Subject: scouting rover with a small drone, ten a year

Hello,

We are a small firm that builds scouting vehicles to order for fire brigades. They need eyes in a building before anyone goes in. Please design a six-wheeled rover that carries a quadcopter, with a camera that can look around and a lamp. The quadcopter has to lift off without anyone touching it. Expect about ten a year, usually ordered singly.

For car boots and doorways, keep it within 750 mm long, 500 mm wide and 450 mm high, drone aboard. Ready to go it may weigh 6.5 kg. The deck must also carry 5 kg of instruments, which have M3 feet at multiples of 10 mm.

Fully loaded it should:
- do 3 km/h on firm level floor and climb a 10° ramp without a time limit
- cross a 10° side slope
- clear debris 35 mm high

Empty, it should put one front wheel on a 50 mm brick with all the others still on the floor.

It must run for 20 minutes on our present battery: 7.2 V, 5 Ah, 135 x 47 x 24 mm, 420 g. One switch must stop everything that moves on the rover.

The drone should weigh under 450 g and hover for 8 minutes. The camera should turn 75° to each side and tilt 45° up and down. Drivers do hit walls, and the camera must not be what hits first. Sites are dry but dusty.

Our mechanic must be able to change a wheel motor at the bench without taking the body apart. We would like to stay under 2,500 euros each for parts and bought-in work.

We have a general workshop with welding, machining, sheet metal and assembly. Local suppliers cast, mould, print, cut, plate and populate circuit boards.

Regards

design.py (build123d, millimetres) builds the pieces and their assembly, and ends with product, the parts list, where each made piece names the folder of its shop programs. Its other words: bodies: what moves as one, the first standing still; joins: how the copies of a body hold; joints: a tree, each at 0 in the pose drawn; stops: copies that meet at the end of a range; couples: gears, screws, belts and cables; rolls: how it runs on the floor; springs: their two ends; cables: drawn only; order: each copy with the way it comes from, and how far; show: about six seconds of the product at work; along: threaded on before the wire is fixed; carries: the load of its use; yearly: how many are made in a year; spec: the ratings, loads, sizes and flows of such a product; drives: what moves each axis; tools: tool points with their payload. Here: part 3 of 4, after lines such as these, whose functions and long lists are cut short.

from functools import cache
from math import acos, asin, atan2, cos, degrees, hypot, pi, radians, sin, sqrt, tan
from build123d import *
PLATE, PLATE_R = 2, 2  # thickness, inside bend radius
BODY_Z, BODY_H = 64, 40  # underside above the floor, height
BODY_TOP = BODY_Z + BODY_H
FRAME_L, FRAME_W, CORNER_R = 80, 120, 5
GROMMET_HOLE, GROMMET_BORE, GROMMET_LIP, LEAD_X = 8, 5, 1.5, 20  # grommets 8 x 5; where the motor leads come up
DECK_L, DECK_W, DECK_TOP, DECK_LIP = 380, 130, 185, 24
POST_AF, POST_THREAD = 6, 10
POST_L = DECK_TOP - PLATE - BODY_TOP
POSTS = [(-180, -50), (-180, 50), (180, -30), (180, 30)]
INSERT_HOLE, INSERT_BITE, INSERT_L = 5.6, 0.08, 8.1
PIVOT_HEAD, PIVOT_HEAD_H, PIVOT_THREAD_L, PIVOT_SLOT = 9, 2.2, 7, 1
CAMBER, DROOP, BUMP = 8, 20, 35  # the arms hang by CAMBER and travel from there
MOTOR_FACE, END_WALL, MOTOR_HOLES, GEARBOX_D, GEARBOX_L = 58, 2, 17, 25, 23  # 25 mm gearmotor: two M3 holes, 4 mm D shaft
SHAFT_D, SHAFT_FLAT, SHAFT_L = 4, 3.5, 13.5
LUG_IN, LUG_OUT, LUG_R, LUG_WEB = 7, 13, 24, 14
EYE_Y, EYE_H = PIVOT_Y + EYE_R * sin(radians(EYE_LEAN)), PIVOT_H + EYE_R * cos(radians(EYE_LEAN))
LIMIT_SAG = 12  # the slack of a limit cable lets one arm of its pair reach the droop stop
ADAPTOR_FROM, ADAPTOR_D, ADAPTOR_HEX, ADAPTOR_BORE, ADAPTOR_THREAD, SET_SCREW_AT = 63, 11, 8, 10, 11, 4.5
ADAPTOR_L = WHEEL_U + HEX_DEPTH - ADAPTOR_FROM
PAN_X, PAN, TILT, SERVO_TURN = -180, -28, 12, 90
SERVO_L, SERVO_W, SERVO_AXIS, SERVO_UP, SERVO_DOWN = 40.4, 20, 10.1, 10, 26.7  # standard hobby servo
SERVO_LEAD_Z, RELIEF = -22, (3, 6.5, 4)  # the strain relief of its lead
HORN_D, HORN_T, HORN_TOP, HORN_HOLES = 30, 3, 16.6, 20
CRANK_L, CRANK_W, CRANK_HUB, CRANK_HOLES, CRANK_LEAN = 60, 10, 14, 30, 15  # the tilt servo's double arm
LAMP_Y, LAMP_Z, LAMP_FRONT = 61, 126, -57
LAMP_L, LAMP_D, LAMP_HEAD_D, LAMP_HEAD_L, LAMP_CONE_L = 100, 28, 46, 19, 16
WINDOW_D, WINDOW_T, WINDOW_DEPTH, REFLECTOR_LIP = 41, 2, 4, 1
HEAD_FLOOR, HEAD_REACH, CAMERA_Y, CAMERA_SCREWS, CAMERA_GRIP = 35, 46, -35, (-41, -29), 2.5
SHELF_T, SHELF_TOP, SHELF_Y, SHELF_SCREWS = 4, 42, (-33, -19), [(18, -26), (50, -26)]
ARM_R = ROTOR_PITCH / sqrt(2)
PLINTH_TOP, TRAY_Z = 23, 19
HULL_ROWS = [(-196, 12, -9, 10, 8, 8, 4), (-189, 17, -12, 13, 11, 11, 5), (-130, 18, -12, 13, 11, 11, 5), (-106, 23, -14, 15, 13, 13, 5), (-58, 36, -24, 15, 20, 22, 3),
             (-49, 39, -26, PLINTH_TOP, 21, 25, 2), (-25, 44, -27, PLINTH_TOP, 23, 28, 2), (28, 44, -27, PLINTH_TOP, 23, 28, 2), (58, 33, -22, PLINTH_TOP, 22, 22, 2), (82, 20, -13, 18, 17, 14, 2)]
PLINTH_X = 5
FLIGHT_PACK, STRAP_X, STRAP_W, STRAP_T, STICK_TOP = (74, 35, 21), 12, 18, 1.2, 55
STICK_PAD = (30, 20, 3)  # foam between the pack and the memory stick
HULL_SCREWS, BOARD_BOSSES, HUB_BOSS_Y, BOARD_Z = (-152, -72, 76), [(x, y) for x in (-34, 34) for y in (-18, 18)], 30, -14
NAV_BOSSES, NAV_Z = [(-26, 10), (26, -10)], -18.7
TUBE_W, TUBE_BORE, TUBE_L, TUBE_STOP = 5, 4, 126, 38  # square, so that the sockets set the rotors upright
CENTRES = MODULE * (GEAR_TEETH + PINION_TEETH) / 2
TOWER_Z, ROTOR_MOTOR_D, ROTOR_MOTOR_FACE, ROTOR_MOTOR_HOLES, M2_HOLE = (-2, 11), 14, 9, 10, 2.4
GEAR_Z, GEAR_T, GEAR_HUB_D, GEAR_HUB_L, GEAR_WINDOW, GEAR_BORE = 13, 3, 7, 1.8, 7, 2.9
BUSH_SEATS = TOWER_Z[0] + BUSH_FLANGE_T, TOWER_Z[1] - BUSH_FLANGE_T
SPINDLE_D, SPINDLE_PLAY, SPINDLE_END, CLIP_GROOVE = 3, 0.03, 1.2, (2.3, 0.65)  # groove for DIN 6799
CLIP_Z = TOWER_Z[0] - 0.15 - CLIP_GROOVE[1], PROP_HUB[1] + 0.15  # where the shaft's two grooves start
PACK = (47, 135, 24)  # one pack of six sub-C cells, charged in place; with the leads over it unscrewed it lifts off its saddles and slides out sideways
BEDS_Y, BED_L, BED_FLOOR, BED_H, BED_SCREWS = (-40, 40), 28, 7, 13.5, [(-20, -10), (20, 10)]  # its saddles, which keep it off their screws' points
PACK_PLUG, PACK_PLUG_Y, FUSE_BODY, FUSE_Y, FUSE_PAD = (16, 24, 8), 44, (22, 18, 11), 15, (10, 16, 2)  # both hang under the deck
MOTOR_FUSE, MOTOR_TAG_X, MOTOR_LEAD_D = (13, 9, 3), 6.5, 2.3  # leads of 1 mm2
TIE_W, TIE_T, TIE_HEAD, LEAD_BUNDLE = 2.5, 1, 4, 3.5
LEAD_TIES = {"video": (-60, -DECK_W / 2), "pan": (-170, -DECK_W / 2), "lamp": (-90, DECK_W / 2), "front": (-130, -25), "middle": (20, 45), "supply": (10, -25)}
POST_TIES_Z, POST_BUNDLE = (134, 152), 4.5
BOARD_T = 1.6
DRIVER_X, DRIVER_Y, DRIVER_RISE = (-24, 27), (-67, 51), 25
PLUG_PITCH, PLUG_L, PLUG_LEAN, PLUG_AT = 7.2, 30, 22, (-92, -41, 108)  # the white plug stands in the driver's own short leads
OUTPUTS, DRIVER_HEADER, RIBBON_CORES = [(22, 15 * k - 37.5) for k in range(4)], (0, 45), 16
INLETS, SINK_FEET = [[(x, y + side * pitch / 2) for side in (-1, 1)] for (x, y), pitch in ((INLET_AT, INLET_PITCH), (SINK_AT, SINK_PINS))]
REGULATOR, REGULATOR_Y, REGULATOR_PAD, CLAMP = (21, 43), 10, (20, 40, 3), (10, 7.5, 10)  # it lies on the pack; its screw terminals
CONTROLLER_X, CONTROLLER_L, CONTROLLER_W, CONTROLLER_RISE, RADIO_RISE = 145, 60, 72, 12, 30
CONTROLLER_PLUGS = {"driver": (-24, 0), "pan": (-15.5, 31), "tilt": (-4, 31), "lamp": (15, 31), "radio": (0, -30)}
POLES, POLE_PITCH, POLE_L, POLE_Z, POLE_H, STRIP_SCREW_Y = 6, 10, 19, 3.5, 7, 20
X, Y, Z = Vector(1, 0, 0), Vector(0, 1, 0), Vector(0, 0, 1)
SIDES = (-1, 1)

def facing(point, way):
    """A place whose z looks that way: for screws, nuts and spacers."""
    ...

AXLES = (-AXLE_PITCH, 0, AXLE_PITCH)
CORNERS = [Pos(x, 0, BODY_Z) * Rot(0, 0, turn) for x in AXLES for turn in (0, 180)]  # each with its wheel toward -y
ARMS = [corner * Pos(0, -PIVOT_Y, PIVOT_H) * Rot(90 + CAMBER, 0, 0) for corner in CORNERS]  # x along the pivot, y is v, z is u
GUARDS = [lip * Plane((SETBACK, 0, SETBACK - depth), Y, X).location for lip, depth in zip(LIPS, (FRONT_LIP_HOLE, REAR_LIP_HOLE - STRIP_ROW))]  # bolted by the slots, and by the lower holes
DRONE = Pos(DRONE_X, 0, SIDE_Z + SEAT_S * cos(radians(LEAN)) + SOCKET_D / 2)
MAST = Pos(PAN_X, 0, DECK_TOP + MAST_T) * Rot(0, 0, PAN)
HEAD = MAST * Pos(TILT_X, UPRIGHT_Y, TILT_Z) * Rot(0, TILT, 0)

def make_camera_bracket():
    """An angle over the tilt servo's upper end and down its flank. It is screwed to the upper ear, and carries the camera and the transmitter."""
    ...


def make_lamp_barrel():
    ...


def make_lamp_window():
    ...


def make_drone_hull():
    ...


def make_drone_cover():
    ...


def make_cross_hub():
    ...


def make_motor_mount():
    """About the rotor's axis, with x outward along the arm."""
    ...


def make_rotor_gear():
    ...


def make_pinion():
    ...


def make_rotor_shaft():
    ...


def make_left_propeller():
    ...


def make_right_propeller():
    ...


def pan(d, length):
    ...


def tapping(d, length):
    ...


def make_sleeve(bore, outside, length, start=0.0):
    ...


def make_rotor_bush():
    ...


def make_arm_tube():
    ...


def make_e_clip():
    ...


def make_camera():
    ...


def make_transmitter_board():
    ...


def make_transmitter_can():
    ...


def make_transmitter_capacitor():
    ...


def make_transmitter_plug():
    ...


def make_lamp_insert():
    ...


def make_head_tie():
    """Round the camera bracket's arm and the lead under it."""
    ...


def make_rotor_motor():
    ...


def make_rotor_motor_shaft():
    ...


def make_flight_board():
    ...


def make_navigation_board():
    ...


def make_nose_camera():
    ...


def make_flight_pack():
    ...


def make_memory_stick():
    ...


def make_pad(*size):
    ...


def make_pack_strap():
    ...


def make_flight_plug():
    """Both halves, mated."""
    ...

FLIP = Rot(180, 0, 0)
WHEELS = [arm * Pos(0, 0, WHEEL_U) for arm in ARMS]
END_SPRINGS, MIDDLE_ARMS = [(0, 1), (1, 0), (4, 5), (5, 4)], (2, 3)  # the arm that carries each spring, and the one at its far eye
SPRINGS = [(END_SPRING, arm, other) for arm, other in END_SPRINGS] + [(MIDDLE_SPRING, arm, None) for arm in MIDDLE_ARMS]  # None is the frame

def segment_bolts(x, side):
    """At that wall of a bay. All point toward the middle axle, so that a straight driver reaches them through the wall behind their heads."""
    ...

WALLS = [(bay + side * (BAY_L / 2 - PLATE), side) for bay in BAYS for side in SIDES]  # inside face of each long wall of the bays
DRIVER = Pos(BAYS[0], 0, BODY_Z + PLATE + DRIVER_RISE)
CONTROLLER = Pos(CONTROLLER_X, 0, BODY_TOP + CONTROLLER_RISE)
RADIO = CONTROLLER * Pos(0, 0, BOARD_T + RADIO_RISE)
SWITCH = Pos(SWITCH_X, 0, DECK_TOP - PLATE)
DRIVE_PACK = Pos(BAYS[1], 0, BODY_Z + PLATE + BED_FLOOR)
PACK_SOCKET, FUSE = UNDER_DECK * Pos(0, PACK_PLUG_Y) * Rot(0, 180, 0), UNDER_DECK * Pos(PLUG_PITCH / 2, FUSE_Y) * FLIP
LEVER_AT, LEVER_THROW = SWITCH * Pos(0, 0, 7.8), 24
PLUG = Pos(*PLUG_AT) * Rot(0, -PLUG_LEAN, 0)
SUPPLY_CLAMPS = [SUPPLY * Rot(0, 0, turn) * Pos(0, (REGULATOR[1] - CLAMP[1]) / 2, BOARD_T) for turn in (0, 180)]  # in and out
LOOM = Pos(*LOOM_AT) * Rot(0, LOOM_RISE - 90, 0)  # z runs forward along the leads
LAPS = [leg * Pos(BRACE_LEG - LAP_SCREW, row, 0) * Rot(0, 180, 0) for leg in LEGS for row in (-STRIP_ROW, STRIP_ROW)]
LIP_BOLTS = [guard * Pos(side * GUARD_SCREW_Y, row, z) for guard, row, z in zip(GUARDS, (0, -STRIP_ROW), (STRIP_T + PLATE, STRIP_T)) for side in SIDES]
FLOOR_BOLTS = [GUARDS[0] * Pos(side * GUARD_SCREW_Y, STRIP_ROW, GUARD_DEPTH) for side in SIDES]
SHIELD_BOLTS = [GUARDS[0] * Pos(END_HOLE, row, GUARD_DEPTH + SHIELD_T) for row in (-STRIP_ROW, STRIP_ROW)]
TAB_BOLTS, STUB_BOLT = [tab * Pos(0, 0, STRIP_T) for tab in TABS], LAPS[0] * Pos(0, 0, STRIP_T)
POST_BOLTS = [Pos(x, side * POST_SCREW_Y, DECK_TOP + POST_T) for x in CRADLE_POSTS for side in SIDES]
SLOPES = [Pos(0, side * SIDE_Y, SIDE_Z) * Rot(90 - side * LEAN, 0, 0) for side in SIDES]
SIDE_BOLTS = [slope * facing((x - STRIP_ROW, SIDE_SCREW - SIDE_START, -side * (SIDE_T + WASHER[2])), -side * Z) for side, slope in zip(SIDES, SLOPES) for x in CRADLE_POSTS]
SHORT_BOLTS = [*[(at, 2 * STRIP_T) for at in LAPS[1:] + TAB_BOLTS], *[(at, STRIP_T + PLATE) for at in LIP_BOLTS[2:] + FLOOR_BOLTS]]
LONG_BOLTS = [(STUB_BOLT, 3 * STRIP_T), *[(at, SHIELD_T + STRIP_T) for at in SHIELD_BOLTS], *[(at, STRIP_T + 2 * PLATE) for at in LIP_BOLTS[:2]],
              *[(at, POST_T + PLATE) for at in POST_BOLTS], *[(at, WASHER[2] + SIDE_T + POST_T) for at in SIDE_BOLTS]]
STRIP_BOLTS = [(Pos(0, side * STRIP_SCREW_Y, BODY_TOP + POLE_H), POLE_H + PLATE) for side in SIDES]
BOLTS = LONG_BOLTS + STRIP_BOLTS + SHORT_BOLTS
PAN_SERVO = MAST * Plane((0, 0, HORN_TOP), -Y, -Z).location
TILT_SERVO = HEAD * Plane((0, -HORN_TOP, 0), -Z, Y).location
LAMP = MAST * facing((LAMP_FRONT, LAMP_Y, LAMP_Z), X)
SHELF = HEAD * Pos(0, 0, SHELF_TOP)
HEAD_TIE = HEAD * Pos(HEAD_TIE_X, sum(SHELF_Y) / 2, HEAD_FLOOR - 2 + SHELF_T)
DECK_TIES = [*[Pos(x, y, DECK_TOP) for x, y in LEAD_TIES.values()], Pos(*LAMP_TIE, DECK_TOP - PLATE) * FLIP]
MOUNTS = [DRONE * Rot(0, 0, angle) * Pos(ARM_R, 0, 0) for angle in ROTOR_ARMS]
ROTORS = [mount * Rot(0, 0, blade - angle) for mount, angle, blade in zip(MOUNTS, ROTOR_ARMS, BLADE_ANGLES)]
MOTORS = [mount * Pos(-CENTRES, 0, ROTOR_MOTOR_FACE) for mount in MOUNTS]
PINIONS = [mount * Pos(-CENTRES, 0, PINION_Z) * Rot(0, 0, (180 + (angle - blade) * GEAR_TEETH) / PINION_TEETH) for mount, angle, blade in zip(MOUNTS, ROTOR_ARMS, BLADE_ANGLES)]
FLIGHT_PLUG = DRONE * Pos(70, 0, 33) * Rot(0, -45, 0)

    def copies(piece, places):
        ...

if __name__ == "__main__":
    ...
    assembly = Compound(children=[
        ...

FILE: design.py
        LAMP * make_lamp_barrel(),  # Lamp barrel-1
        LAMP * make_lamp_insert(),  # Lamp insert-1
        LAMP * Pos(0, 0, WINDOW_DEPTH - REFLECTOR_LIP - WINDOW_T) * make_lamp_window(),  # Lamp window-1
        HEAD * make_camera_bracket(),  # Camera bracket-1
        HEAD * Pos(0, CAMERA_Y, HEAD_FLOOR) * make_camera(),  # Camera-1
        *copies(pan(2, 6), [HEAD * Pos(0, y, HEAD_FLOOR - CAMERA_GRIP) * FLIP for y in CAMERA_SCREWS]),  # Camera screw
        SHELF * make_transmitter_board(),  # Transmitter board-1
        SHELF * make_transmitter_can(),  # Transmitter can-1
        SHELF * make_transmitter_capacitor(),  # Transmitter capacitor-1
        SHELF * make_transmitter_plug(),  # Transmitter plug-1
        *copies(tapping(2.2, 6.5), [SHELF * Pos(x, y, 1.2) for x, y in SHELF_SCREWS]),  # Transmitter screw
        HEAD_TIE * make_head_tie(),  # Head tie-1
        DRONE * make_drone_hull(),  # Drone hull-1
        DRONE * make_drone_cover(),  # Drone cover-1
        *copies(tapping(2.2, 9.5), [DRONE * Pos(x, 0, -3.5) * FLIP for x in HULL_SCREWS]),  # Hull screw
        DRONE * Pos(0, 0, BOARD_Z) * make_flight_board(),  # Flight board-1
        DRONE * Pos(0, 0, NAV_Z) * make_navigation_board(),  # Navigation board-1
        *copies(tapping(2.2, 6.5), [DRONE * Pos(x, y, z + 1.2) for z, bosses in ((BOARD_Z, BOARD_BOSSES), (NAV_Z, NAV_BOSSES)) for x, y in bosses]),  # Flight board screw
        DRONE * Pos(HULL_ROWS[0][0], 0, 0) * make_nose_camera(),  # Nose camera-1
        DRONE * make_cross_hub(),  # Cross hub-1
        *copies(tapping(2.2, 9.5), [DRONE * Pos(0, side * HUB_BOSS_Y, 2) for side in SIDES]),  # Hub screw
        *copies(make_arm_tube(), [mount * Pos(-TUBE_STOP, 0, 0) for mount in MOUNTS]),  # Arm tube
        *copies(make_motor_mount(), MOUNTS),  # Motor mount
        *copies(make_rotor_bush(), [mount * facing((0, 0, z), way) for mount in MOUNTS for z, way in zip(BUSH_SEATS, (-Z, Z))]),  # Rotor bush
        *copies(make_rotor_motor(), MOTORS),  # Rotor motor
        *copies(make_rotor_motor_shaft(), MOTORS),  # Rotor motor shaft
        *copies(make_sleeve(11, 21, 1.2, -17.2), MOTORS),  # Rotor motor board
        *copies(pan(2, 4), [mount * Pos(-CENTRES, side * ROTOR_MOTOR_HOLES / 2, TOWER_Z[1]) for mount in MOUNTS for side in SIDES]),  # Rotor motor screw
        *copies(make_pinion(), PINIONS),  # Pinion
        *copies(make_rotor_gear(), [rotor * Pos(0, 0, GEAR_Z) for rotor in ROTORS]),  # Rotor gear
        *copies(make_rotor_shaft(), [rotor * Pos(0, 0, CLIP_Z[0] - SPINDLE_END) for rotor in ROTORS]),  # Rotor shaft
        *copies(make_left_propeller(), ROTORS[1::2]),  # Left propeller
        *copies(make_right_propeller(), ROTORS[0::2]),  # Right propeller
        *copies(make_e_clip(), [mount * Pos(0, 0, z + 0.02) * Rot(0, 0, 180) for mount in MOUNTS for z in CLIP_Z]),  # Shaft clip
        DRONE * Pos(PLINTH_X, 0, TRAY_Z) * make_flight_pack(),  # Flight pack-1
        DRONE * Pos(STRAP_X, 0, TRAY_Z + FLIGHT_PACK[2]) * make_pad(*STICK_PAD),  # Stick pad-1
        DRONE * make_memory_stick(),  # Memory stick-1
        DRONE * make_pack_strap(),  # Pack strap-1
        FLIGHT_PLUG * make_flight_plug(),  # Flight plug-1
    ])


def at(place, x=0, y=0, z=0):
    return list((place * Pos(x, y, z)).position)


def along(place, way):
    return list((place * Pos(way)).position - place.position)


def named(name, *numbers):
    return [f"{name}-{k}" for k in numbers]


def run(name, first, last):
    return named(name, *range(first, last + 1))


def pair(name, k):
    """The two copies that belong to station k, counted from 0."""
    return named(name, 2 * k + 1, 2 * k + 2)


def made(name, material, finish, **more):
    return {name: {"folder": name.lower().replace(" ", "_"), "material": material, "finish": finish, **more}}


def bought(name, what, material, finish, grams, **more):
    return {name: {"bought": what, "material": material, "finish": finish, "grams": grams, **more}}


def standard(what, *names):
    return {name: {"bought": what, "finish": "stainless steel"} for name in names}


def thread(d, start, end, male=False):
    return {"male": male, "d": d, "pitch": {2: 0.4, 3: 0.5, 4: 0.7, 12: 1}[d], "from": list(start), "to": list(end)}


def horn_threads(pitch):
    return [thread(3, (side * pitch / 2, 0, HORN_TOP), (side * pitch / 2, 0, HORN_TOP - HORN_T)) for side in SIDES]


ALLOY, STRIP, NYLON, BLACK, WHITE, NICKEL = "aluminium 5052-H32", "galvanised steel DX51D", "PA12", "black plastic", "white plastic", "nickel plated"
SILVER, ZINC, GREEN = "anodised aluminium", "zinc steel", "green plastic"
GEARMOTOR, SERVO = "gear motor 25 mm, 75:1 steel spur gearbox, 7.2 V, 160 rpm, 1.08 N m and 6.6 A stalled", "hobby servo standard 55 g, metal gears, 1 N m, 4.8 to 8.4 V, 2.1 A stalled, with round horn and double arm"
ROTOR_MOTOR, TRANSMITTER = "brushless motor 11.1 V 14.5 W, 28500 rpm in hover, 41400 at most, with controller board", "video transmitter 5 V 0.3 A, 5.8 GHz"
BUCK_BOOST = "buck-boost regulator module, 3 to 12 V in, 5 V 2 A out, with 2 A fuse and screw terminals"
TOGGLE = "toggle switch M12, on-off, SPST, 50 A 12 V"
WHEEL = "model car wheel 122 x 60: spiked rubber tyre with a foam insert, glued on a chromed rim with a 12 mm hexagon"
PROPELLER = "quadcopter propeller 200 mm, moulded and balanced, 3 mm bore, two drive pins"

PIECES = {
    **made("Axle frame", ALLOY, SILVER), **made("Driver bay", ALLOY, SILVER, folder="bay"), **made("Battery bay", ALLOY, SILVER, folder="bay"), **made("Deck", ALLOY, SILVER), **made("Guard floor", ALLOY, SILVER),
    **made("Spacer plate", NYLON, BLACK), **made("Pack saddle", NYLON, BLACK),
    **made("Deck post", "brass C360", NICKEL, threads=[thread(3, (0, 0, 0), (0, 0, POST_THREAD)), thread(3, (0, 0, POST_L), (0, 0, POST_L - POST_THREAD))]),
    **made("Motor housing", NYLON, BLACK), **made("Motor cap", NYLON, BLACK),

    **made("Pivot screw", "stainless steel 303", "stainless steel", threads=[thread(4, (0, 0, -1.5), (0, 0, -PIVOT_THREAD_L), True)]),
    **made("Suspension spring", "spring steel", NICKEL, flexible=True), **made("Middle spring", "spring steel", NICKEL),
    **made("Spring post", "brass C360", "brass"), **made("Long spring post", "brass C360", "brass"), **made("Anchor post", "brass C360", "brass"),
    **made("Wheel adaptor", "brass C360", NICKEL, threads=[thread(4, (0, 0, ADAPTOR_L), (0, 0, ADAPTOR_L - ADAPTOR_THREAD)), thread(3, (0, ADAPTOR_D / 2, SET_SCREW_AT), (0, SHAFT_D / 2, SET_SCREW_AT))]),
    **made("Guard brace", STRIP, ZINC), **made("Guard bar", STRIP, ZINC), **made("Guard stub", STRIP, ZINC), **made("Guard tab", STRIP, ZINC), **made("Cradle post", STRIP, ZINC),
    **made("Front plate", "ASA", WHITE), **made("Cradle side", "ASA", WHITE), **made("Mast foot", "ASA", WHITE), **made("Mast upright", "ASA", WHITE),
    **made("Pan block", NYLON, WHITE), **made("Camera bracket", NYLON, "#d5d6d2 plastic"), **made("Lamp clip", NYLON, BLACK),
    **made("Lamp barrel", "aluminium 6061-T6", "black anodised"), **made("Lamp window", "acrylic", "clear"),
    **made("Driver board", "FR4", GREEN), **made("Controller board", "FR4", GREEN),
    **made("Drone hull", NYLON, BLACK), **made("Drone cover", NYLON, BLACK), **made("Cross hub", NYLON, BLACK), **made("Motor mount", NYLON, BLACK),
    **made("Rotor gear", "acetal (POM)", BLACK), **made("Pinion", "brass C360", "brass"), **made("Rotor shaft", "stainless steel 420", "stainless steel"),
    **bought("Rim", WHEEL, "ABS", "chrome", 28), **bought("Tyre", WHEEL, "rubber NR", "#2e2e2c rubber", 134), **bought("Tyre insert", WHEEL, "foam", "grey foam", 37),
    **bought("Left propeller", f"{PROPELLER}, anticlockwise", "pa6", BLACK, 5), **bought("Right propeller", f"{PROPELLER}, clockwise", "pa6", BLACK, 5),
    **standard("ISO7380 M4x12", "Segment bolt"), **standard("ISO10511 M4", "Segment nut"), **standard("ISO7380 M3x8", "Standoff screw", "Deck screw"),
    **standard("ISO7045 M3x6", "Motor screw", "Board screw", "Tilt horn screw"), **standard("ISO7045 M3x8", "Guard bolt", "Pan horn screw"), **standard("ISO7045 M3x10", "Bolt"),
    **standard("ISO7045 M3x14", "Strip bolt"), **standard("ISO10511 M3", "Spring nut", "Nut"),
    **standard("ISO7380 M3x25", "Spring bolt"), **standard("ISO7380 M3x35", "Long spring bolt"), **standard("ISO7380 M3x20", "Anchor bolt"),
    **standard("ISO7089 M3", "Lug washer", "Side washer"), **bought("Eye washer", "penny washer 3.2 x 12 x 1", "stainless steel", "stainless steel", 0.8),
    **standard("ISO7045 M4x12", "Wheel screw"), **standard("ISO4026 M3x4", "Set screw"), **standard("ISO7045 M2x6", "Camera screw"), **standard("ISO7045 M2x4", "Rotor motor screw"),
    **standard("TAPPING 2.9x9.5", "Cap screw", "Servo screw", "Upright screw", "Saddle screw"), **standard("TAPPING 2.9x13", "Clip screw"), **standard("DIN6799 2.3", "Shaft clip"),
    **standard("TAPPING 2.2x6.5", "Transmitter screw", "Flight board screw"), **standard("TAPPING 2.2x9.5", "Hull screw", "Hub screw"),
    **bought("Pivot insert", "heat-set insert M4 x 8.1 for a 5.6 hole, brass", "brass", "brass", 1.1, threads=[thread(4, (0, 0, 0), (0, 0, -INSERT_L))]),
    **bought("Standoff", "hexagon standoff M3 x 25, female-female, 5.5 across flats, brass", "brass", NICKEL, 4.8, threads=[thread(3, (0, 0, 0), (0, 0, 8)), thread(3, (0, 0, DRIVER_RISE), (0, 0, DRIVER_RISE - 8))]),
    **bought("Controller standoff", "hexagon standoff M3 x 12, female-female, 5.5 across flats, brass", "brass", NICKEL, 2.1, threads=[thread(3, (0, 0, 0), (0, 0, 6)), thread(3, (0, 0, CONTROLLER_RISE), (0, 0, 6))]),
    **bought("Radio standoff", "male-female hexagon standoff M3 x 30 + 6, 5.5 across flats, brass", "brass", NICKEL, 6.7, threads=[thread(3, (0, 0, -0.75), (0, 0, -6), True), thread(3, (0, 0, RADIO_RISE), (0, 0, RADIO_RISE - 6))]),
    **bought("Gearmotor", GEARMOTOR, "steel", ZINC, 86, threads=[thread(3, (side * MOTOR_HOLES / 2, 0, 0), (side * MOTOR_HOLES / 2, 0, -4.5)) for side in SIDES]),
    **bought("Gearmotor shaft", GEARMOTOR, "steel", "steel", 2),
    **bought("Motor fuse", "resettable PTC fuse 16 V, holds 2.5 A, trips at 4.7 A", "copper", "#c9a227 plastic", 0.6),
    **bought("Eye bush", "flanged plain bush 8 x 10 x 10, flange 15, plastic", "filled pa6 with solid lubricant", "dark grey plastic", 0.55),
    **bought("Lead grommet", "rubber grommet for an 8 mm hole, 8 x 5, 2 mm panel", "rubber", "black rubber", 0.3),
    **bought("Drive pack", "NiMH battery pack, six sub-C cells, 7.2 V, 5 Ah", "steel", "#23304a plastic", 420),
    **bought("Drive strap", "hook-and-loop strap 12 x 200", "fabric", "black fabric", 1.5, flexible=True),
    **bought("Lead tie", "cable tie 2.5 x 100, nylon, 80 N", "pa66", BLACK, 0.2, flexible=True), **bought("Post tie", "cable tie 2.5 x 100, nylon, 80 N", "pa66", BLACK, 0.2, flexible=True),
    **bought("Head tie", "cable tie 2.5 x 100, nylon, 80 N", "pa66", BLACK, 0.2, flexible=True),
    **bought("Pack plug", "keyed two-pole battery connector XT60, mated, 60 A", "pa66", BLACK, 7),
    **bought("Terminal strip", "terminal strip, 6 poles, 6 mm2, 41 A", "pa6", WHITE, 24),
    **bought("Main switch", TOGGLE, "brass", NICKEL, 21, threads=[thread(12, (0, 0, 0.5), (0, 0, 12), True)]), **bought("Main switch lever", TOGGLE, "brass", "chrome", 2.4),
    **bought("Fuse holder", "in-line fuse holder with 30 A 32 V mini blade fuse", "pvc", BLACK, 6), **bought("Fuse pad", "self-adhesive hook-and-loop pad 10 x 16, both halves", "fabric", "black fabric", 0.2),
    **bought("Panel nut", "panel nut M12x1, 14 across flats", "brass", NICKEL, 1.2, threads=[thread(12, (0, 0, 0), (0, 0, 2.5))]),
    **bought("Battery plug", "keyed two-pole battery connector, mated, 60 A", "pa66", WHITE, 9),
    **bought("Heat sink", "finned heat sink 72 x 10 x 16 with two solder pins, 14 K/W", "aluminium", "anodised aluminium", 14),
    **bought("Thermal pad", "self-adhesive insulating thermal pad 58 x 6 x 1, 3 W/mK", "silicone", "grey rubber", 1),
    **bought("Regulator board", BUCK_BOOST, "FR4", "#1d4a50 plastic", 8), **bought("Regulator capacitor", BUCK_BOOST, "aluminium", "tinned", 0.6), **bought("Regulator terminal", BUCK_BOOST, "pa66", "#2a4fb0 plastic", 1.5),
    **bought("Regulator pad", "self-adhesive hook-and-loop pad 20 x 40, both halves", "fabric", "black fabric", 1),
    **bought("Loom tie", "cable tie 2.5 x 100, nylon, 80 N", "pa66", WHITE, 0.2, flexible=True),
    **bought("Radio board", "radio modem board 2.4 GHz, 5 V 0.3 A, serial", "FR4", GREEN, 26),
    **bought("Servo", SERVO, "pa6, glass-filled", BLACK, 54),
    **bought("Servo horn", SERVO, "aluminium", "black anodised", 6, threads=horn_threads(HORN_HOLES)), **bought("Servo arm", SERVO, "aluminium", "black anodised", 5, threads=horn_threads(CRANK_HOLES)),
    **bought("Lamp insert", "LED lamp insert with reflector, 5 V 1 W", "aluminium", "chrome", 22),
    **bought("Camera", "miniature video camera 5 V 0.1 A", "ABS", BLACK, 14, threads=[thread(2, (0, y - CAMERA_Y, 0), (0, y - CAMERA_Y, 4)) for y in CAMERA_SCREWS]),
    **bought("Transmitter board", TRANSMITTER, "FR4", "#1c2a22 plastic", 5), **bought("Transmitter can", TRANSMITTER, "steel", "tinned", 7),
    **bought("Transmitter capacitor", TRANSMITTER, "aluminium", "#2a4fb0 plastic", 4), **bought("Transmitter plug", TRANSMITTER, "pa66", BLACK, 1),
    **bought("Flight board", "flight controller with Wi-Fi, 11.1 V", "FR4", GREEN, 22),
    **bought("Navigation board", "navigation module: gyroscopes, compass, barometer, sonar and downward camera, 3.3 V", "FR4", "#1c2a22 plastic", 14),
    **bought("Nose camera", "camera module 720p, 3.3 V", "ABS", BLACK, 4), **bought("Arm tube", "square carbon fibre tube 5 x 5 x 126, bore 4", "carbon fibre", BLACK, 2.4),
    **bought("Rotor bush", "flanged sintered bush 3 x 6 x 4, flange 9 x 1.5", "sintered bronze SINT-A50, oil-soaked", "bronze", 0.91),
    **bought("Rotor motor", ROTOR_MOTOR, "steel", "blackened steel", 13, threads=[thread(2, (0, side * ROTOR_MOTOR_HOLES / 2, 0), (0, side * ROTOR_MOTOR_HOLES / 2, -3)) for side in SIDES]),
    **bought("Rotor motor shaft", ROTOR_MOTOR, "steel", "steel", 0.3), **bought("Rotor motor board", ROTOR_MOTOR, "FR4", "#1c2a22 plastic", 2),
    **bought("Flight pack", "lithium polymer pack 11.1 V, 1 Ah, with protection board and thermistor", "ABS", BLACK, 100),
    **bought("Memory stick", "USB memory stick in its socket", "ABS", "dark grey plastic", 12), **bought("Stick pad", "self-adhesive foam pad 30 x 20 x 3", "foam", "black foam", 0.3),
    **bought("Pack strap", "hook-and-loop strap 18 x 200", "fabric", "black fabric", 2, flexible=True),
    **bought("Flight plug", "keyed two-pole battery connector, mated, 10 A", "pa66", BLACK, 3),
}

ARM_NAMES = [f"{axle} {side}" for axle in ("front", "middle", "rear") for side in ("left", "right")]
ROTOR_NAMES = ("front left", "front right", "rear right", "rear left")
PROPELLERS = ("Right propeller-1", "Left propeller-1", "Right propeller-2", "Left propeller-2")
arm_body = lambda k: "chassis" if k is None else f"{ARM_NAMES[k]} arm"

BODIES = {"chassis": []}
for k, name in enumerate(ARM_NAMES):
    BODIES[f"{name} arm"] = [f"{piece}-{k + 1}" for piece in ("Motor housing", "Motor cap", "Gearmotor", "Motor fuse")] + [c for piece in ("Cap screw", "Pivot insert", "Pivot screw", "Motor screw") for c in pair(piece, k)]
    BODIES[f"{name} wheel"] = [f"{piece}-{k + 1}" for piece in ("Gearmotor shaft", "Wheel adaptor", "Set screw", "Rim", "Tyre", "Tyre insert", "Wheel screw")]
SPRING_NAMES = run("Suspension spring", 1, len(END_SPRINGS)) + run("Middle spring", 1, len(MIDDLE_ARMS))
for k, (_, arm, other) in enumerate(SPRINGS):
    near, far = zip(*[pair(piece, k) for piece in ("Eye bush", "Eye washer", "Spring nut")])
    BODIES[arm_body(arm)] += [*near, SPRING_NAMES[k], *[f"{piece}-{k + 1}" for piece in ("Spring post", "Spring bolt", "Lug washer")]]
    if other is not None:
        BODIES[arm_body(other)] += [*far, f"Long spring bolt-{k + 1}", f"Long spring post-{k + 1}", f"Lug washer-{len(SPRINGS) + k + 1}"]
BODIES["lever"] = ["Main switch lever-1"]
BODIES["mast"] = ["Servo-1", "Pan block-1", "Mast upright-1", "Servo arm-1", "Lamp clip-1", "Clip screw-1", "Lamp barrel-1", "Lamp insert-1", "Lamp window-1", "Lead grommet-7",
                  *pair("Servo screw", 0), *run("Upright screw", 1, 4), *pair("Tilt horn screw", 0)]
TRANSMITTER_PARTS = [f"Transmitter {part}-1" for part in ("board", "can", "capacitor", "plug")]
REGULATOR_PARTS = ["Regulator board-1", *pair("Regulator capacitor", 0), *pair("Regulator terminal", 0)]
BODIES["head"] = ["Servo-2", "Camera bracket-1", "Camera-1", *pair("Servo screw", 1), *pair("Camera screw", 0), *pair("Transmitter screw", 0), *TRANSMITTER_PARTS, "Head tie-1"]
BODIES["drone"] = ["Drone hull-1", "Drone cover-1", "Flight board-1", "Navigation board-1", "Nose camera-1", "Cross hub-1", "Flight pack-1", "Stick pad-1", "Memory stick-1", "Pack strap-1", "Flight plug-1",
                   *run("Hull screw", 1, 3), *pair("Hub screw", 0), *run("Rotor bush", 1, 8), *run("Rotor motor screw", 1, 8), *run("Flight board screw", 1, 6),
                   *[c for piece in ("Arm tube", "Motor mount", "Rotor motor", "Rotor motor board") for c in run(piece, 1, 4)]]
for k, name in enumerate(ROTOR_NAMES):
    BODIES[f"{name} rotor"] = [PROPELLERS[k], f"Rotor gear-{k + 1}", f"Rotor shaft-{k + 1}", *pair("Shaft clip", k)]
    BODIES[f"{name} pinion"] = [f"Pinion-{k + 1}", f"Rotor motor shaft-{k + 1}"]

# Machine screws without a lock nut (pivots, motors, adaptors, wheels, horns, posts and standoffs) get a thread locker that is safe on plastics; it has no join of its own
JOINS = [
    *[[insert, f"Motor housing-{k + 1}", "press"] for k in range(6) for insert in pair("Pivot insert", k)],  # knurled and melted in with a hot tip
    *[[f"Motor fuse-{k}", f"Gearmotor-{k}", "solder"] for k in range(1, 7)],
    *[[f"Drive strap-{k}", other, "tie"] for k in (1, 2) for other in ("Drive pack-1", f"Pack saddle-{k}")],  # they close by hook and loop
    *[[tie, "Deck-1", "tie"] for tie in run("Lead tie", 1, len(DECK_TIES))], *[[tie, "Deck post-1", "tie"] for tie in pair("Post tie", 0)], ["Head tie-1", "Camera bracket-1", "tie"],  # these lock by their own ratchets
    *[[pad, other, "glue"] for pad, held in zip(pair("Fuse pad", 0), ("Fuse holder-1", "Pack plug-1")) for other in (held, "Deck-1")],
    ["Regulator pad-1", "Regulator board-1", "glue"], ["Regulator pad-1", "Drive pack-1", "glue"],  # its halves peel apart when the pack comes out
    *[[part, "Regulator board-1", "solder"] for part in REGULATOR_PARTS[1:]],
    ["Heat sink-1", "Driver board-1", "solder"], ["Thermal pad-1", "Heat sink-1", "glue"],
    ["Lamp clip-1", "Lamp barrel-1", "clamp"], ["Lamp window-1", "Lamp barrel-1", "glue"],
    ["Nose camera-1", "Drone hull-1", "glue"], ["Stick pad-1", "Flight pack-1", "glue"],
    *[["Pack strap-1", other, "tie"] for other in ("Flight pack-1", "Memory stick-1", "Drone cover-1")],  # it closes by hook and loop
    *[join for k in range(4) for join in ([f"Arm tube-{k + 1}", "Cross hub-1", "glue"], [f"Arm tube-{k + 1}", f"Motor mount-{k + 1}", "glue"],
                                          [f"Pinion-{k + 1}", f"Rotor motor shaft-{k + 1}", "glue"],  # retaining compound
                                          [f"Rotor gear-{k + 1}", f"Rotor shaft-{k + 1}", "press"],  # only centres it: the propeller's pins take the torque, and the clips the thrust
                                          *[[bush, f"Motor mount-{k + 1}", "press"] for bush in pair("Rotor bush", k)])],
]


def hinge(name, on, moves, place, axis=Z, **more):
    return {"name": name, "type": "hinge", "on": on, "moves": moves, "at": at(place), "axis": along(place, axis), **more}


AXES = [
    *[hinge(f"{name} swing", "chassis", f"{name} arm", ARMS[k], -X, range=[-DROOP, BUMP], lifted=True) for k, name in enumerate(ARM_NAMES)],
    *[hinge(f"{name} wheel", f"{name} arm", f"{name} wheel", WHEELS[k], -Z if k % 2 else Z) for k, name in enumerate(ARM_NAMES)],
    hinge("pan", "chassis", "mast", MAST, range=[-SERVO_TURN - PAN, SERVO_TURN - PAN]),
    hinge("tilt", "mast", "head", HEAD, Y, range=[-SERVO_TURN - TILT, SERVO_TURN - TILT]),
    hinge("main switch", "chassis", "lever", LEVER_AT, X, range=[0, LEVER_THROW], holds_by=["Main switch-1", "Main switch lever-1"]),
    {"name": "lift-off", "type": "slide", "on": "chassis", "moves": "drone", "at": at(DRONE), "axis": [0, 0, 1], "range": [0, 150], "loose": True, "holds_by": "load"},
    *[hinge(f"{name} rotor", "drone", f"{name} rotor", ROTORS[k]) for k, name in enumerate(ROTOR_NAMES)],
    *[hinge(f"{name} pinion", "drone", f"{name} pinion", PINIONS[k]) for k, name in enumerate(ROTOR_NAMES)],
]


def cable(d, colour, *stretches):
    """A cable through stretches of (body, point, point, ...); at each point it heads from the one before to the one after."""
    points = [(body, Vector(*p)) for body, *stretch in stretches for p in stretch]
    headings = [sum(((b[1] - a[1]).normalized() for a, b in zip(near, near[1:])), Vector()) for near in (points[max(k - 1, 0):k + 2] for k in range(len(points)))]
    return {"d": d, "finish": colour, "through": [[body, list(p), list(way.normalized())] for (body, p), way in zip(points, headings)]}


def cores(d, colours, across, *stretches, ends=()):
    """A flat lead: a cable for each core, side by side along that way; ends has a last stretch for each core that is split off."""
    shifts = [Vector(across).normalized() * d * (k - (len(colours) - 1) / 2) for k in range(len(colours))]
    return [cable(d, colour, *[(body, *[Vector(*p) + shift for p in points]) for body, *points in stretches], *ends[k:k + 1]) for k, (colour, shift) in enumerate(zip(colours, shifts))]


def pole(number, side, reach=0):
    """Terminal strip, from the left: left motors + and -, pack + and -, right motors + and -."""
    return side * (POLE_L / 2 - 2.5 + reach), POLE_PITCH * (number - (POLES - 1) / 2), BODY_TOP + POLE_Z


def into(number, side):
    return [pole(number, side, 9), pole(number, side)]


def plug(name, rise=0, x=0, y=0):
    return at(CONTROLLER, CONTROLLER_PLUGS[name][0] + x, CONTROLLER_PLUGS[name][1] + y, BOARD_T + rise)


def in_loom(y, z):
    """Forward through the loom's tie, so far beside and above its middle."""
    return [at(LOOM, z, y, ahead) for ahead in (-4, 4)]


def clamped(k, side, reach=8):
    """Into that pole of the regulator's inlet or outlet."""
    return [at(SUPPLY_CLAMPS[k], side * CLAMP[0] / 4, y, 3) for y in (CLAMP[1] / 2 + reach, 1)]


def motor_lead(k, side):
    """Out of the housing's tail, up between its lugs and over the coil to the grommet; the red one starts at the motor's fuse."""
    axle, out, x = AXLES[k // 2], -1 if k % 2 else 1, side * MOTOR_LEAD_D / 2
    number, y = 4 * (k % 2) + (side > 0), x * out
    tag = [at(ARMS[k], x, 1, 0.8)] if side < 0 else [at(ARMS[k], MOTOR_TAG_X + 0.2, 0, 0.5), at(ARMS[k], 5, 0.5, -2.3)]
    up = [at(CORNERS[k], *p) for p in ((0.5 + x, -12, 17), (4 + 0.7 * x, -4.5 - 0.7 * x, 28), (13, -x, 32.3), (LEAD_X - 1.2, -x, 34.8), (LEAD_X, -x, BODY_H - 2), (LEAD_X, -x, BODY_H + 2))]
    lane = pole(number, 1)[1]
    if axle < 0:
        on = [(axle + out * LEAD_X + 6, -y - 2 * out, 114 + 2 * out), (-100, lane * 0.6, 122 + side), (-60, lane, 128), (-32, lane, 117), *into(number, -1)]
    elif axle > 0 and out > 0:  # under the controller, and in the loom along the near side of the rear bay
        on = [(axle + LEAD_X - 5, -y - 5, 110.5), (152, -y - 14, 110), (126, -y - 15, 110), (111, -y - 22, 110), (103 - side, -34 + side, 112), (93, -42 - y, 106.5), *in_loom(side * 1.2, -1.9),
              (42, -39 - 2 * y, 122), (29, lane - 7, 117), *into(number, 1)]
    elif axle > 0:  # and along its far side
        on = [(axle - LEAD_X - 6, 4 - y, 110.5), (112, 14 - y, 110), (104, 32 - y, 110), (92, 48 - y, 108), (62, 50 - y, 114), (40, lane + 14, 119), (29, lane + 2, 113), *into(number, 1)]
    else:
        on = [(out * 23, -y - 2 * out, 114), (out * 29, lane * 0.55, 117), (out * 27, lane, 110), *into(number, out)]
    return cable(MOTOR_LEAD_D, RED if side < 0 else DARK, (arm_body(k), *tag, at(ARMS[k], x, 1, -6), at(ARMS[k], x, 1.5, -11)), ("chassis", *up, *on))


def limit_cable(arm, other, way):
    """From the spring nut of one arm to that of the other; way is -1 where the two nuts lie on opposite sides of the axle."""
    x, y, low = LUG_IN - 2, EYE_Y - 3.3, EYE_H - LIMIT_SAG
    return cable(1.2, "steel", (arm_body(arm), at(CORNERS[arm], x, -y, EYE_H), at(CORNERS[arm], x, 8 - y, EYE_H - 4), at(CORNERS[arm], x * 0.8, -y / 4, low)),
                 (arm_body(other), at(CORNERS[arm], way * x * 0.8, y / 4, low), at(CORNERS[arm], way * x, y - 8, EYE_H - 4), at(CORNERS[arm], way * x, y, EYE_H)))


def pack_leads():
    """From the pack up to its plug; from there plus through the fuse and the main switch, and minus straight, to the terminal strip."""
    x, z, end, reach, middle = PLUG_PITCH / 2, PACK_PLUG[2] / 2, PACK[1] / 2 - 2.5, PACK_PLUG[1] / 2, FUSE_BODY[2] / 2
    rise = lambda x: [at(DRIVE_PACK, x, end, PACK[2] - 0.5), at(DRIVE_PACK, x, end + 1, 45), at(PACK_SOCKET, -x, reach + 14, 20), at(PACK_SOCKET, -x, reach + 7, z + 1), at(PACK_SOCKET, -x, reach, z)]
    tag = lambda y: [at(SWITCH, -14, y, -24), at(SWITCH, -2, y, -24.5)]
    return [cable(4, RED, ("chassis", *rise(x))), cable(4, DARK, ("chassis", *rise(-x))),
            cable(4, RED, ("chassis", at(PACK_SOCKET, -x, -reach, z), at(FUSE, 0, -FUSE_BODY[1] / 2, middle))),
            cable(4, RED, ("chassis", at(FUSE, 0, FUSE_BODY[1] / 2, middle), at(FUSE, 3, 20, middle), (100, -14, 173), (135, -11, 165), *tag(-9.5))),
            cable(4, RED, ("chassis", *tag(0)[::-1], (150, 4, 163), (140, 26, 164), (150, 44, 152), (160, 46, 124), (152, 34, 109), (140, 14, 109), (141, -8, 109), (126, -20.5, 109), (110, -29, 110), (102, -43, 117),
                           (92, -49, 111), (80, -45, 112), *in_loom(0, 1.3), (41, -39, 128), (10, -34, 133), (-24, -27, 134), (-38, -16, 126), (-33, -6, 112), *into(2, -1))),
            cable(4, DARK, ("chassis", at(PACK_SOCKET, x, -reach, z), at(PACK_SOCKET, x + 6, -reach - 7, z + 2), (54, 16, 160), (40, 7, 130), *into(3, 1)))]


def tied(name, y, z, way=1):
    """Through that tie of the deck, toward the rear or the front; z is from the deck's underside."""
    return [(LEAD_TIES[name][0] + way * x, LEAD_TIES[name][1] + y, DECK_TOP - PLATE + z) for x in (-5, 5)]


def over_edge(name, way):
    """Down past the deck's edge, aslant through that tie."""
    x, y = LEAD_TIES[name]
    return [(x - way * 5, y * 1.04, DECK_TOP + 1), (x + way * 5, y * 1.03, DECK_TOP - 6)]


def through(tie, thick):
    """Toward the rear through that tie, which also goes round something so thick."""
    return [at(tie, x, 0, -thick - LEAD_BUNDLE / 2) for x in (-2, 2)]


def on_post(k, y, way=-1):
    """Down, or up, through that tie of the near front post."""
    return [(POSTS[0][0] + 5.7, POSTS[0][1] + y, POST_TIES_Z[k] + way * z) for z in (-3, 3)]


RED, DARK, ORANGE, PALE = "#b3201c rubber", "black rubber", "#d9622b rubber", "#ecebe0 rubber"
PAIR, SERVO_LEAD = (RED, DARK), ("#6b3520 rubber", "#c8401f rubber", ORANGE)
# Supply rails
#   7.2 V, 40 A at a start: one pack, its plug (it is charged there), a 30 A fuse, the main switch (the stop: it cuts all the rover's drives), terminal strip, battery plug, driver board.
#   Left and right motor rails, 7.2 V, 20 A peak each: on the driver a 15 A fuse, a shunt and a bridge, then through the terminal strip to three gearmotors (6.6 A stalled) on leads of 1 mm2.
#   The controller reads both shunts, and folds a side back to 7.5 A after two seconds above that; a single jammed motor is cut off by its own resettable fuse.
#   7.2 V, 5 A peak: a 6.3 A fuse on the driver and five cores of the 26 AWG ribbon feed the controller, and there through a 5 A fuse the pan and tilt servos (orange leads, 2.1 A each stalled).
#   5 V, 0.3 A: the controller's full-duty step-down converter, for its processor (which runs down to 2.7 V) and the lamp (0.2 A).
#   5 V, 0.7 A: the fused regulator in the rear bay, fed from the terminal strip on leads of 1 mm2, for the radio (0.3 A) and for transmitter and camera (0.4 A); all its leads are white.
#   11.1 V, 6 A: flight pack, flight plug, flight board; a lead through each arm to that motor's controller board.
CABLES = [
    *[motor_lead(k, side) for k in range(6) for side in SIDES],
    *pack_leads(),
    cable(4, RED, ("chassis", *into(2, 1)[::-1], (32, -7, 116), (26, -16, 132), (-4, -24, 139), (-48, -25, 139), (-74, -28, 153), (-95, -36, 160), at(PLUG, 0, PLUG_PITCH / 2, PLUG_L + 11), at(PLUG, 0, PLUG_PITCH / 2, PLUG_L - 5))),
    cable(4, DARK, ("chassis", *into(3, -1)[::-1], (-40, 3, 128), (-66, -16, 159), (-92, -40, 167), at(PLUG, 0, -PLUG_PITCH / 2, PLUG_L + 16), at(PLUG, 0, -PLUG_PITCH / 2, PLUG_L - 5))),
    *[cable(4, colour, ("chassis", at(PLUG, 0, side * PLUG_PITCH / 2, 5), at(PLUG, 0, side * PLUG_PITCH / 2, -1), at(DRIVER, *inlet, BOARD_T + 4), at(DRIVER, *inlet, BOARD_T)))
      for side, inlet, colour in zip(SIDES, INLETS, (DARK, RED))],
    cable(4, RED, ("chassis", at(DRIVER, *OUTPUTS[0], BOARD_T), (-51, -42, 103), (-46, -55, 118), (-55, -57, 139), (-73, -52, 155), (-83, -42, 151), (-72, -35, 140), (-45, -32, 124), *into(0, -1))),
    *[cable(MOTOR_LEAD_D, PALE, ("chassis", *into(number, -1)[::-1], (-27, -14 + side, 114), (-22, -38 + side, 118), (-1, -41 + side, 132 + side), (22, -36 + side, 123), (42, -22, 111 + side), (54 + side, 12, 108),
                                 (60 + side, 44 - side, 106), (70, 50 - side * 2, 104), *clamped(0, -side))) for number, side in ((2, -1), (3, 1))],
    *[cable(1.6, PALE, ("chassis", *clamped(1, side, 5)[::-1], (82 - side, -27, 112), (87 - side, -31, 132), (96, -36, 146 + side), (120, -41, 150 + side), (143, -43, 143 + side), (153 + side, -39, 136), at(RADIO, 5 + side, -29, -6))) for side in SIDES],
    *[cable(3, colour, ("chassis", at(DRIVER, *OUTPUTS[k], BOARD_T), at(DRIVER, *OUTPUTS[k], 22), (-42, (OUTPUTS[k][1] + pole(number, 1)[1]) / 2, 125), *into(number, -1)))
      for k, number, colour in ((1, 1, DARK), (2, 4, RED), (3, 5, DARK))],
    *[cable(1.27, PALE, ("chassis", plug("driver", 0, y=y), plug("driver", 14, y=y), (106, y - 4, 150), (66, y - 22, 149), (19, y - 25, 139), (-15, y - 18, 142), (-48, y + 16, 142), (-71 - y / 2, y * 0.8 + 38, 126),
                         at(DRIVER, -y, DRIVER_HEADER[1], 14), at(DRIVER, -y, DRIVER_HEADER[1], BOARD_T))) for y in [1.27 * (k - (RIBBON_CORES - 1) / 2) for k in range(RIBBON_CORES)]],
    *cores(1.2, [PALE] * 4, X, ("chassis", plug("radio"), plug("radio", 10), plug("radio", 15, y=-8), at(RADIO, 0, -35, -10), at(RADIO, 0, -29, -6))),
    *cores(1.3, SERVO_LEAD, (2, -1, 0), ("mast", at(PAN_SERVO, SERVO_AXIS + RELIEF[0], 0, SERVO_LEAD_Z), at(MAST, 4, -19, 44), at(MAST, 11, -24, 59), at(MAST, 18, -33, 62), at(MAST, 18, -44, 44)),
          ("chassis", (-184, -68, 212), *over_edge("pan", 1), (-165, -57, 169), *on_post(1, 1.4), *on_post(0, 1.4), (-165, -43, 127), (-152, -33, 152), *tied("front", 0, -2.6),
           (-60, 30, 168), *tied("middle", -1.8, -0.9), (60, 42, 165), (112, 43, 160), plug("pan", 14, x=-1, y=4), plug("pan"))),
    *cores(1.3, SERVO_LEAD, (2, -1, 0), ("head", at(TILT_SERVO, SERVO_AXIS + RELIEF[0], 0, SERVO_LEAD_Z), at(HEAD, 0, -41, -22)), ("mast", at(MAST, 2, -22, 52), at(MAST, 3, -42, 28)),
          ("chassis", (-202, -72, 198), (-204, -75, 174), (-200, -69, 157), (-190, -61, 148), (-179, -57, 144), *on_post(1, -1.4, 1), (-162, -44, 168), *tied("front", -2.4, -0.9),
           (-50, 36, 160), *tied("middle", -1.8, -2.5), (60, 44, 161), (118, 45, 162), plug("tilt", 18, x=-5, y=6), plug("tilt"))),
    *cores(1.3, (PALE, PALE), (1, -1, 1), ("head", at(SHELF, 58, -39, 0), at(SHELF, 63, -39, -2.4), at(SHELF, 71, -39, -2.8), at(SHELF, 76, -32, -4), at(SHELF, 66, -17, -6), at(SHELF, 46, -14, -8),
                                          at(HEAD_TIE, -1, 12, -4.5), at(HEAD_TIE, -6.5, 6, -5.5), *through(HEAD_TIE, SHELF_T), at(SHELF, 48, -24, -12), at(SHELF, 64, -14, -22)),
          ("chassis", (-94, 2, 264), (-72, 18, 235), (-49, 10, 208), (-47, -30, 197), (-52, -60, 193), *over_edge("video", -1), (-66, -63, 164), (-90, -59, 143), (-142, -47, 144), (-166, -50, 144), *on_post(0, -1.4),
           (-164, -46, 120), (-148, -28, 140), (-145, -23, 170), *tied("front", 2.6, -2), (-60, -22, 177), *tied("supply", 0, -1.8), (50, -26, 174), (70, -27, 156), (76, -27, 124), (75, -24, 110)),
           ends=[("chassis", *clamped(1, -side, 5)) for side in SIDES]),
    *cores(1.3, (DARK, DARK), (1, 2, 0), ("mast", at(LAMP, 0, 0, LAMP_HEAD_L + LAMP_CONE_L + 12), at(LAMP, 0, 0, LAMP_L - 5), at(LAMP, 0, 0, LAMP_L + 3), at(MAST, 49, LAMP_Y - 3, 113), at(MAST, 20, 52, 100), at(MAST, -2, 51, 62), at(MAST, -9, 60, 26)),
          ("chassis", (-148, 58, 191), (-135, 31, 188), *through(DECK_TIES[-1], PLATE), (-110, 33, 189), (-106, 59, 190), *over_edge("lamp", 1), (-72, 58, 176), (-50, 48, 172), *tied("middle", 2, -0.9), (60, 49, 165), (130, 50, 162), plug("lamp", 14, x=-5, y=8), plug("lamp"))),
    *cores(1, (*PAIR, PALE), along(HEAD, Y), ("head", at(HEAD, 7, CAMERA_Y, 50), at(HEAD, 13, CAMERA_Y, 50), at(SHELF, 16, -36, 1.2))),  # the camera's supply and video
    cable(1, DARK, ("head", at(SHELF, 58, -22, 1.2), at(SHELF, 56, -24, 16), at(SHELF, 42, -28, 40), at(SHELF, 17, -30, 46))),  # aerial, bent forward to stay clear of the drone's nose
    limit_cable(1, 0, 1), limit_cable(2, 3, -1), limit_cable(4, 5, 1),
    *[cable(2.2, colour, ("drone", at(DRONE, PLINTH_X + FLIGHT_PACK[0] / 2, y, 36), at(DRONE, 48, y, 48), at(FLIGHT_PLUG, 0, y, 21))) for y, colour in ((-3, RED), (3, DARK))],
    *[cable(2.2, colour, ("drone", at(FLIGHT_PLUG, 0, y, 1), at(DRONE, 66, y, 26), at(DRONE, 52, y, 26), at(DRONE, 49, y, 10), at(DRONE, 45, y, -5), at(DRONE, 36, y, -10))) for y, colour in ((-3, RED), (3, DARK))],
    *[core for mount in MOUNTS for core in cores(1, (*PAIR, DARK), along(mount, Y), (
        "drone", at(mount, 3 - ARM_R, 0, BOARD_Z + 1.2), at(mount, 4 - ARM_R, 0, -5), at(mount, 10 - ARM_R), at(mount, 16 - ARM_R), at(mount, -TUBE_STOP - 6), at(mount, -TUBE_STOP),
        at(mount, -32.5, 0, -4), at(mount, -29, 0, -7.6)))],
    *cores(1, PAIR, Z, ("drone", at(DRONE, -185), at(DRONE, -152, 8, -3), at(DRONE, -72, 9, -6), at(DRONE, -36, 4, BOARD_Z + 1.2))),
    *cores(1, (DARK, DARK), Y, ("drone", at(DRONE, 27, 0, 48), at(DRONE, 44, 7, 46), at(DRONE, 50, 7, 24), at(DRONE, 47, 8, 2), at(DRONE, 36, 11, BOARD_Z + 1.2))),
]


def put(copies, place=None, way=Z, travel=30):
    """One step of the order: the copies come from that way, as seen from the place."""
    step = {"put": [copies] if isinstance(copies, str) else list(copies)}
    return step | {"from": along(place or Location(), way), "travel": travel}


def group(name, first, *then):
    return {"group": name, "steps": [{"put": [first]}, *then]}


def bolted(*places):
    """The bolts at those places, and their nuts."""
    names = run("Bolt", 1, len(LONG_BOLTS)) + run("Strip bolt", 1, len(STRIP_BOLTS)) + run("Guard bolt", 1, len(SHORT_BOLTS))
    return [step for k, (place, _) in enumerate(BOLTS) if any(place is other for other in places) for step in (put(names[k], place, Z, 14), put(f"Nut-{k + 1}", place, -Z, 7))]


def arm_group(k):
    arm, n = ARMS[k], k + 1
    motor = group(f"gearmotor {n}", f"Motor cap-{n}", put([f"Gearmotor-{n}", f"Gearmotor shaft-{n}"], arm, -Z, 45), put(pair("Motor screw", k), arm, Z, 8), put(f"Motor fuse-{n}", arm, -Z, 8))
    return [motor, group(arm_body(k), f"Motor housing-{n}", *[put(insert, arm, side * X, 10) for side, insert in zip(SIDES, pair("Pivot insert", k))],
                         put(f"@gearmotor {n}", arm, Z, 65), put(pair("Cap screw", k), arm, Y, 12))]


def sprung_arm(k):
    """The arm that carries spring k, with that spring bolted to it by its near eye."""
    _, arm, other = SPRINGS[k]
    corner, (near, far), n = CORNERS[arm], pair("Eye bush", k), k + 1
    far_post = put(f"Anchor post-{n - len(END_SPRINGS)}", corner, X, 12) if other is None else put(f"Long spring post-{n}", corner, -X, 12)
    return [*arm_group(arm), group(f"spring {n}", SPRING_NAMES[k], put(near, corner, -X, 12), put(far, corner, X, 12), put(f"Spring post-{n}", corner, -X, 12), far_post),
            group(f"sprung {arm_body(arm)}", f"@{arm_body(arm)}", put(f"@spring {n}", corner, X, 30), put(f"Eye washer-{2 * k + 1}", corner, X, 4), put(f"Spring bolt-{n}", corner, X, 27),
                  put(f"Lug washer-{n}", corner, -X, 8), put(f"Spring nut-{2 * k + 1}", corner, -X, 7))]


def arm_pair(name, first, *then):
    """The arms of that spring and the next, brought together."""
    a, b = SPRINGS[first][1], SPRINGS[first + 1][1]
    return [*sprung_arm(first), *sprung_arm(first + 1), group(f"{name} pair", f"@sprung {arm_body(a)}", put(f"@sprung {arm_body(b)}", None, Y, 80), *then)]


def grommet_step(*arms):
    return put(named("Lead grommet", *[k + 1 for k in arms]), travel=8)


def pivot_steps(*arms):
    return [put(screw, ARMS[k], side * X, 12) for k in arms for side, screw in zip(SIDES, pair("Pivot screw", k))]


def standoff_steps(names, screws):
    return [put(names), put(named("Standoff screw", *screws), None, -Z, 10)]


def end_module(name, frame, first, posts):
    far_eyes = [step for k in (first, first + 1) for corner in [CORNERS[END_SPRINGS[k][0]]]
                for step in (put(f"Lug washer-{len(SPRINGS) + k + 1}", corner, Z, 12), put(f"Spring nut-{2 * k + 2}", corner, Z, 12), put(f"Eye washer-{2 * k + 2}", corner, X, 4), put(f"Long spring bolt-{k + 1}", corner, X, 37))]
    arms = END_SPRINGS[first]
    return [*arm_pair(name, first, *far_eyes), group(f"{name} module", frame, grommet_step(*arms), *posts, put(f"@{name} pair", None, -Z, 60), *pivot_steps(*arms))]


def middle_module():
    first = len(END_SPRINGS)
    anchors = [step for k, arm in enumerate(MIDDLE_ARMS) for corner, n in [(CORNERS[arm], 2 * (first + k + 1))]
               for step in (put(f"Anchor bolt-{k + 1}", corner, X, 22), put(f"Eye washer-{n}", corner, -X, 8), put(f"Spring nut-{n}", corner, -X, 7))]
    return [*arm_pair("middle", first),
            group("middle module", "Axle frame-2", grommet_step(*MIDDLE_ARMS), *standoff_steps(run("Standoff", 1, 4), range(5, 9)), put("Terminal strip-1"), *bolted(*[place for place, _ in STRIP_BOLTS]),
                  put("@middle pair", None, -Z, 60), *pivot_steps(*MIDDLE_ARMS), *anchors)]

def segment_steps(joint, segment, way):
    """The spacer's pegs take the segment. At an end frame each bolt comes up between the arms and is pushed home through the outer wall."""
    first = sum(len(segment_bolts(*wall)) for wall in WALLS[:joint])
    numbers = [first + k + 1 for k in range(len(segment_bolts(*WALLS[joint])))]
    bolts = named("Segment bolt", *numbers)
    if WALLS[joint][1] == way:
        bolting = [{"put": [bolt], "path": [[way * (FRAME_L / 2 + 3), 0, 0], [0, 0, -BODY_H]]} for bolt in bolts[::-1]]
    else:
        bolting = [put(bolts, None, way * X, 14)]
    return [put(f"Spacer plate-{joint + 1}", None, way * X, 10), put(segment, None, way * X, 30), *bolting, put(named("Segment nut", *numbers), None, -way * X, 8)]


def wheel_steps(k):
    arm, n = ARMS[k], k + 1
    return [put(f"Wheel adaptor-{n}", arm, Z, 15), put(f"Set screw-{n}", arm, Y, 8), put([f"Rim-{n}", f"Tyre-{n}", f"Tyre insert-{n}"], arm, Z, 50), put(f"Wheel screw-{n}", arm, Z, 35)]


def rotor_steps(k):
    mount, n = MOUNTS[k], k + 1
    return [group(f"gear {n}", f"Rotor shaft-{n}", put(f"Rotor gear-{n}", mount, Z, 22)),
            group(f"motor {n}", f"Motor mount-{n}", put(f"Rotor bush-{2 * k + 1}", mount, -Z, 8), put(f"Rotor bush-{2 * k + 2}", mount, Z, 8),
                  put([f"Rotor motor{part}-{n}" for part in ("", " shaft", " board")], mount, -Z, 65), put(pair("Rotor motor screw", k), mount, Z, 8), put(f"Pinion-{n}", mount, Z, 8),
                  put(f"@gear {n}", mount, Z, 26), put(f"Shaft clip-{2 * k + 1}", mount, X, 10), put(PROPELLERS[k], mount, Z, 26), put(f"Shaft clip-{2 * k + 2}", mount, X, 10))]


ORDER = [
    *middle_module(),
    *end_module("front", "Axle frame-1", 0, standoff_steps(pair("Deck post", 0), (1, 2))),
    *end_module("rear", "Axle frame-3", 2, standoff_steps(pair("Deck post", 1) + pair("Standoff", 2) + run("Controller standoff", 1, 4), (3, 4, *range(9, 15)))),
    {"put": ["@middle module"]},
    *segment_steps(1, "Driver bay-1", -1), *segment_steps(2, "Battery bay-1", 1), *segment_steps(0, "@front module", -1), *segment_steps(3, "@rear module", 1),
    *standoff_steps(run("Standoff", 7, 10), range(15, 19)),
    group("sink", "Heat sink-1", put("Thermal pad-1", None, -Z, 8)), group("driver", "Driver board-1", put("@sink")), put("@driver"), put(run("Board screw", 1, 4)), put("Battery plug-1"),
    put(pair("Pack saddle", 0), travel=45), put(run("Saddle screw", 1, 4), None, -Z, 12),
    put("Controller board-1", travel=70), put(run("Radio standoff", 1, 4)), put("Radio board-1", travel=45), put(run("Board screw", 5, 8)),
    *[step for k in range(6) for step in wheel_steps(k)],
    group("head", "Camera bracket-1", put("Camera-1", HEAD), put(pair("Camera screw", 0), HEAD, -Z, 12), put(TRANSMITTER_PARTS, HEAD), put(pair("Transmitter screw", 0), HEAD, Z, 10),
          put(["Servo-2", "Servo arm-1"], HEAD, Y, 45), put(pair("Servo screw", 1), HEAD, Y, 12), {"put": ["Head tie-1"], "in_place": "tied"}),
    group("pan", "Pan block-1", put(["Servo-1", "Servo horn-1"], MAST, -Z, 30), put(pair("Servo screw", 0), MAST, -Z, 16)),
    group("lamp", "Lamp barrel-1", put("Lead grommet-7", LAMP, Z, 8), put("Lamp insert-1", LAMP, -Z, 50), put("Lamp window-1", LAMP, -Z, 10)),
    group("mast", "Mast upright-1", put("Lamp clip-1", MAST, Y), put(pair("Upright screw", 1), MAST, -Y, 12), put("@pan", MAST, -Y), put(pair("Upright screw", 0), MAST, Y, 12),
          put("@head", MAST, -Y), put(pair("Tilt horn screw", 0), MAST, Y, 10)),
    group("front guard", "Guard brace-1", put("Guard bar-1", GUARDS[0]), put("Guard stub-1", LAPS[0], Z, 10), *bolted(STUB_BOLT, *LAPS[1:4]), put("Front plate-1", GUARDS[0]), *bolted(*SHIELD_BOLTS),
          put("Guard tab-1", GUARDS[0]), *bolted(TAB_BOLTS[0]), put("Guard floor-1", GUARDS[0], -Y, 35), *bolted(*FLOOR_BOLTS)),
    group("rear guard", "Guard brace-2", put("Guard bar-2", GUARDS[1]), *bolted(*LAPS[4:]), put("Guard tab-2", GUARDS[1]), *bolted(TAB_BOLTS[1])),
    group("upper deck", "Deck-1", put("@front guard", GUARDS[0]), put("@rear guard", GUARDS[1]), *bolted(*LIP_BOLTS), put(pair("Cradle post", 0)), *bolted(*POST_BOLTS),
          put("Mast foot-1"), put("@mast"), put(pair("Pan horn screw", 0), None, -Z, 12), put(["Main switch-1", "Main switch lever-1"], None, -Z, 35), put("Panel nut-1", travel=35),
          put(pair("Fuse pad", 0), None, -Z, 10), put(["Fuse holder-1", "Pack plug-1"], None, -Z, 10), {"put": run("Lead tie", 1, len(DECK_TIES)), "in_place": "tied"}),
    put("@upper deck", travel=60), put(run("Deck screw", 1, 4), travel=170), put("@lamp", MAST, -X, 90), put("Clip screw-1", MAST, Z, 16),
    put("Cradle side-1", SLOPES[0], Z, 15), put("Cradle side-2", SLOPES[1], -Z, 15), *[put(f"Side washer-{k + 1}", bolt, Z, 5) for k, bolt in enumerate(SIDE_BOLTS)], *bolted(*SIDE_BOLTS),
    {"put": pair("Post tie", 0), "in_place": "tied"}, {"put": ["Drive pack-1"], "path": [[0, 0, BODY_H - PLATE - BED_FLOOR + 1], [0, PACK[1] + 90, 0]]}, {"put": pair("Drive strap", 0), "in_place": "threaded"},
    group("regulator", "Regulator pad-1", put(REGULATOR_PARTS, travel=10)), {"put": ["@regulator"], "path": [[0, 0, 20], [0, PACK[1] + 50, 0]]}, {"put": ["Loom tie-1"], "in_place": "tied"},
    *[step for k in range(4) for step in rotor_steps(k)],
    group("cross", "Cross hub-1", *[step for k, mount in enumerate(MOUNTS) for step in (put(f"Arm tube-{k + 1}", mount, X, 25), put(f"@motor {k + 1}", mount, X, 25))]),
    group("drone", "Drone hull-1", put("Navigation board-1"), put(pair("Flight board screw", 2), travel=25), put("Flight board-1"), put(run("Flight board screw", 1, 4), travel=20),
          put("Nose camera-1"), put("@cross"), put(pair("Hub screw", 0), travel=12),
          put("Drone cover-1", travel=15), put(run("Hull screw", 1, 3), None, -Z, 30), put("Flight pack-1"), put("Stick pad-1"), put("Memory stick-1"), {"put": ["Pack strap-1"], "in_place": "threaded"}, put("Flight plug-1")),
    put("@drone", travel=80),
]
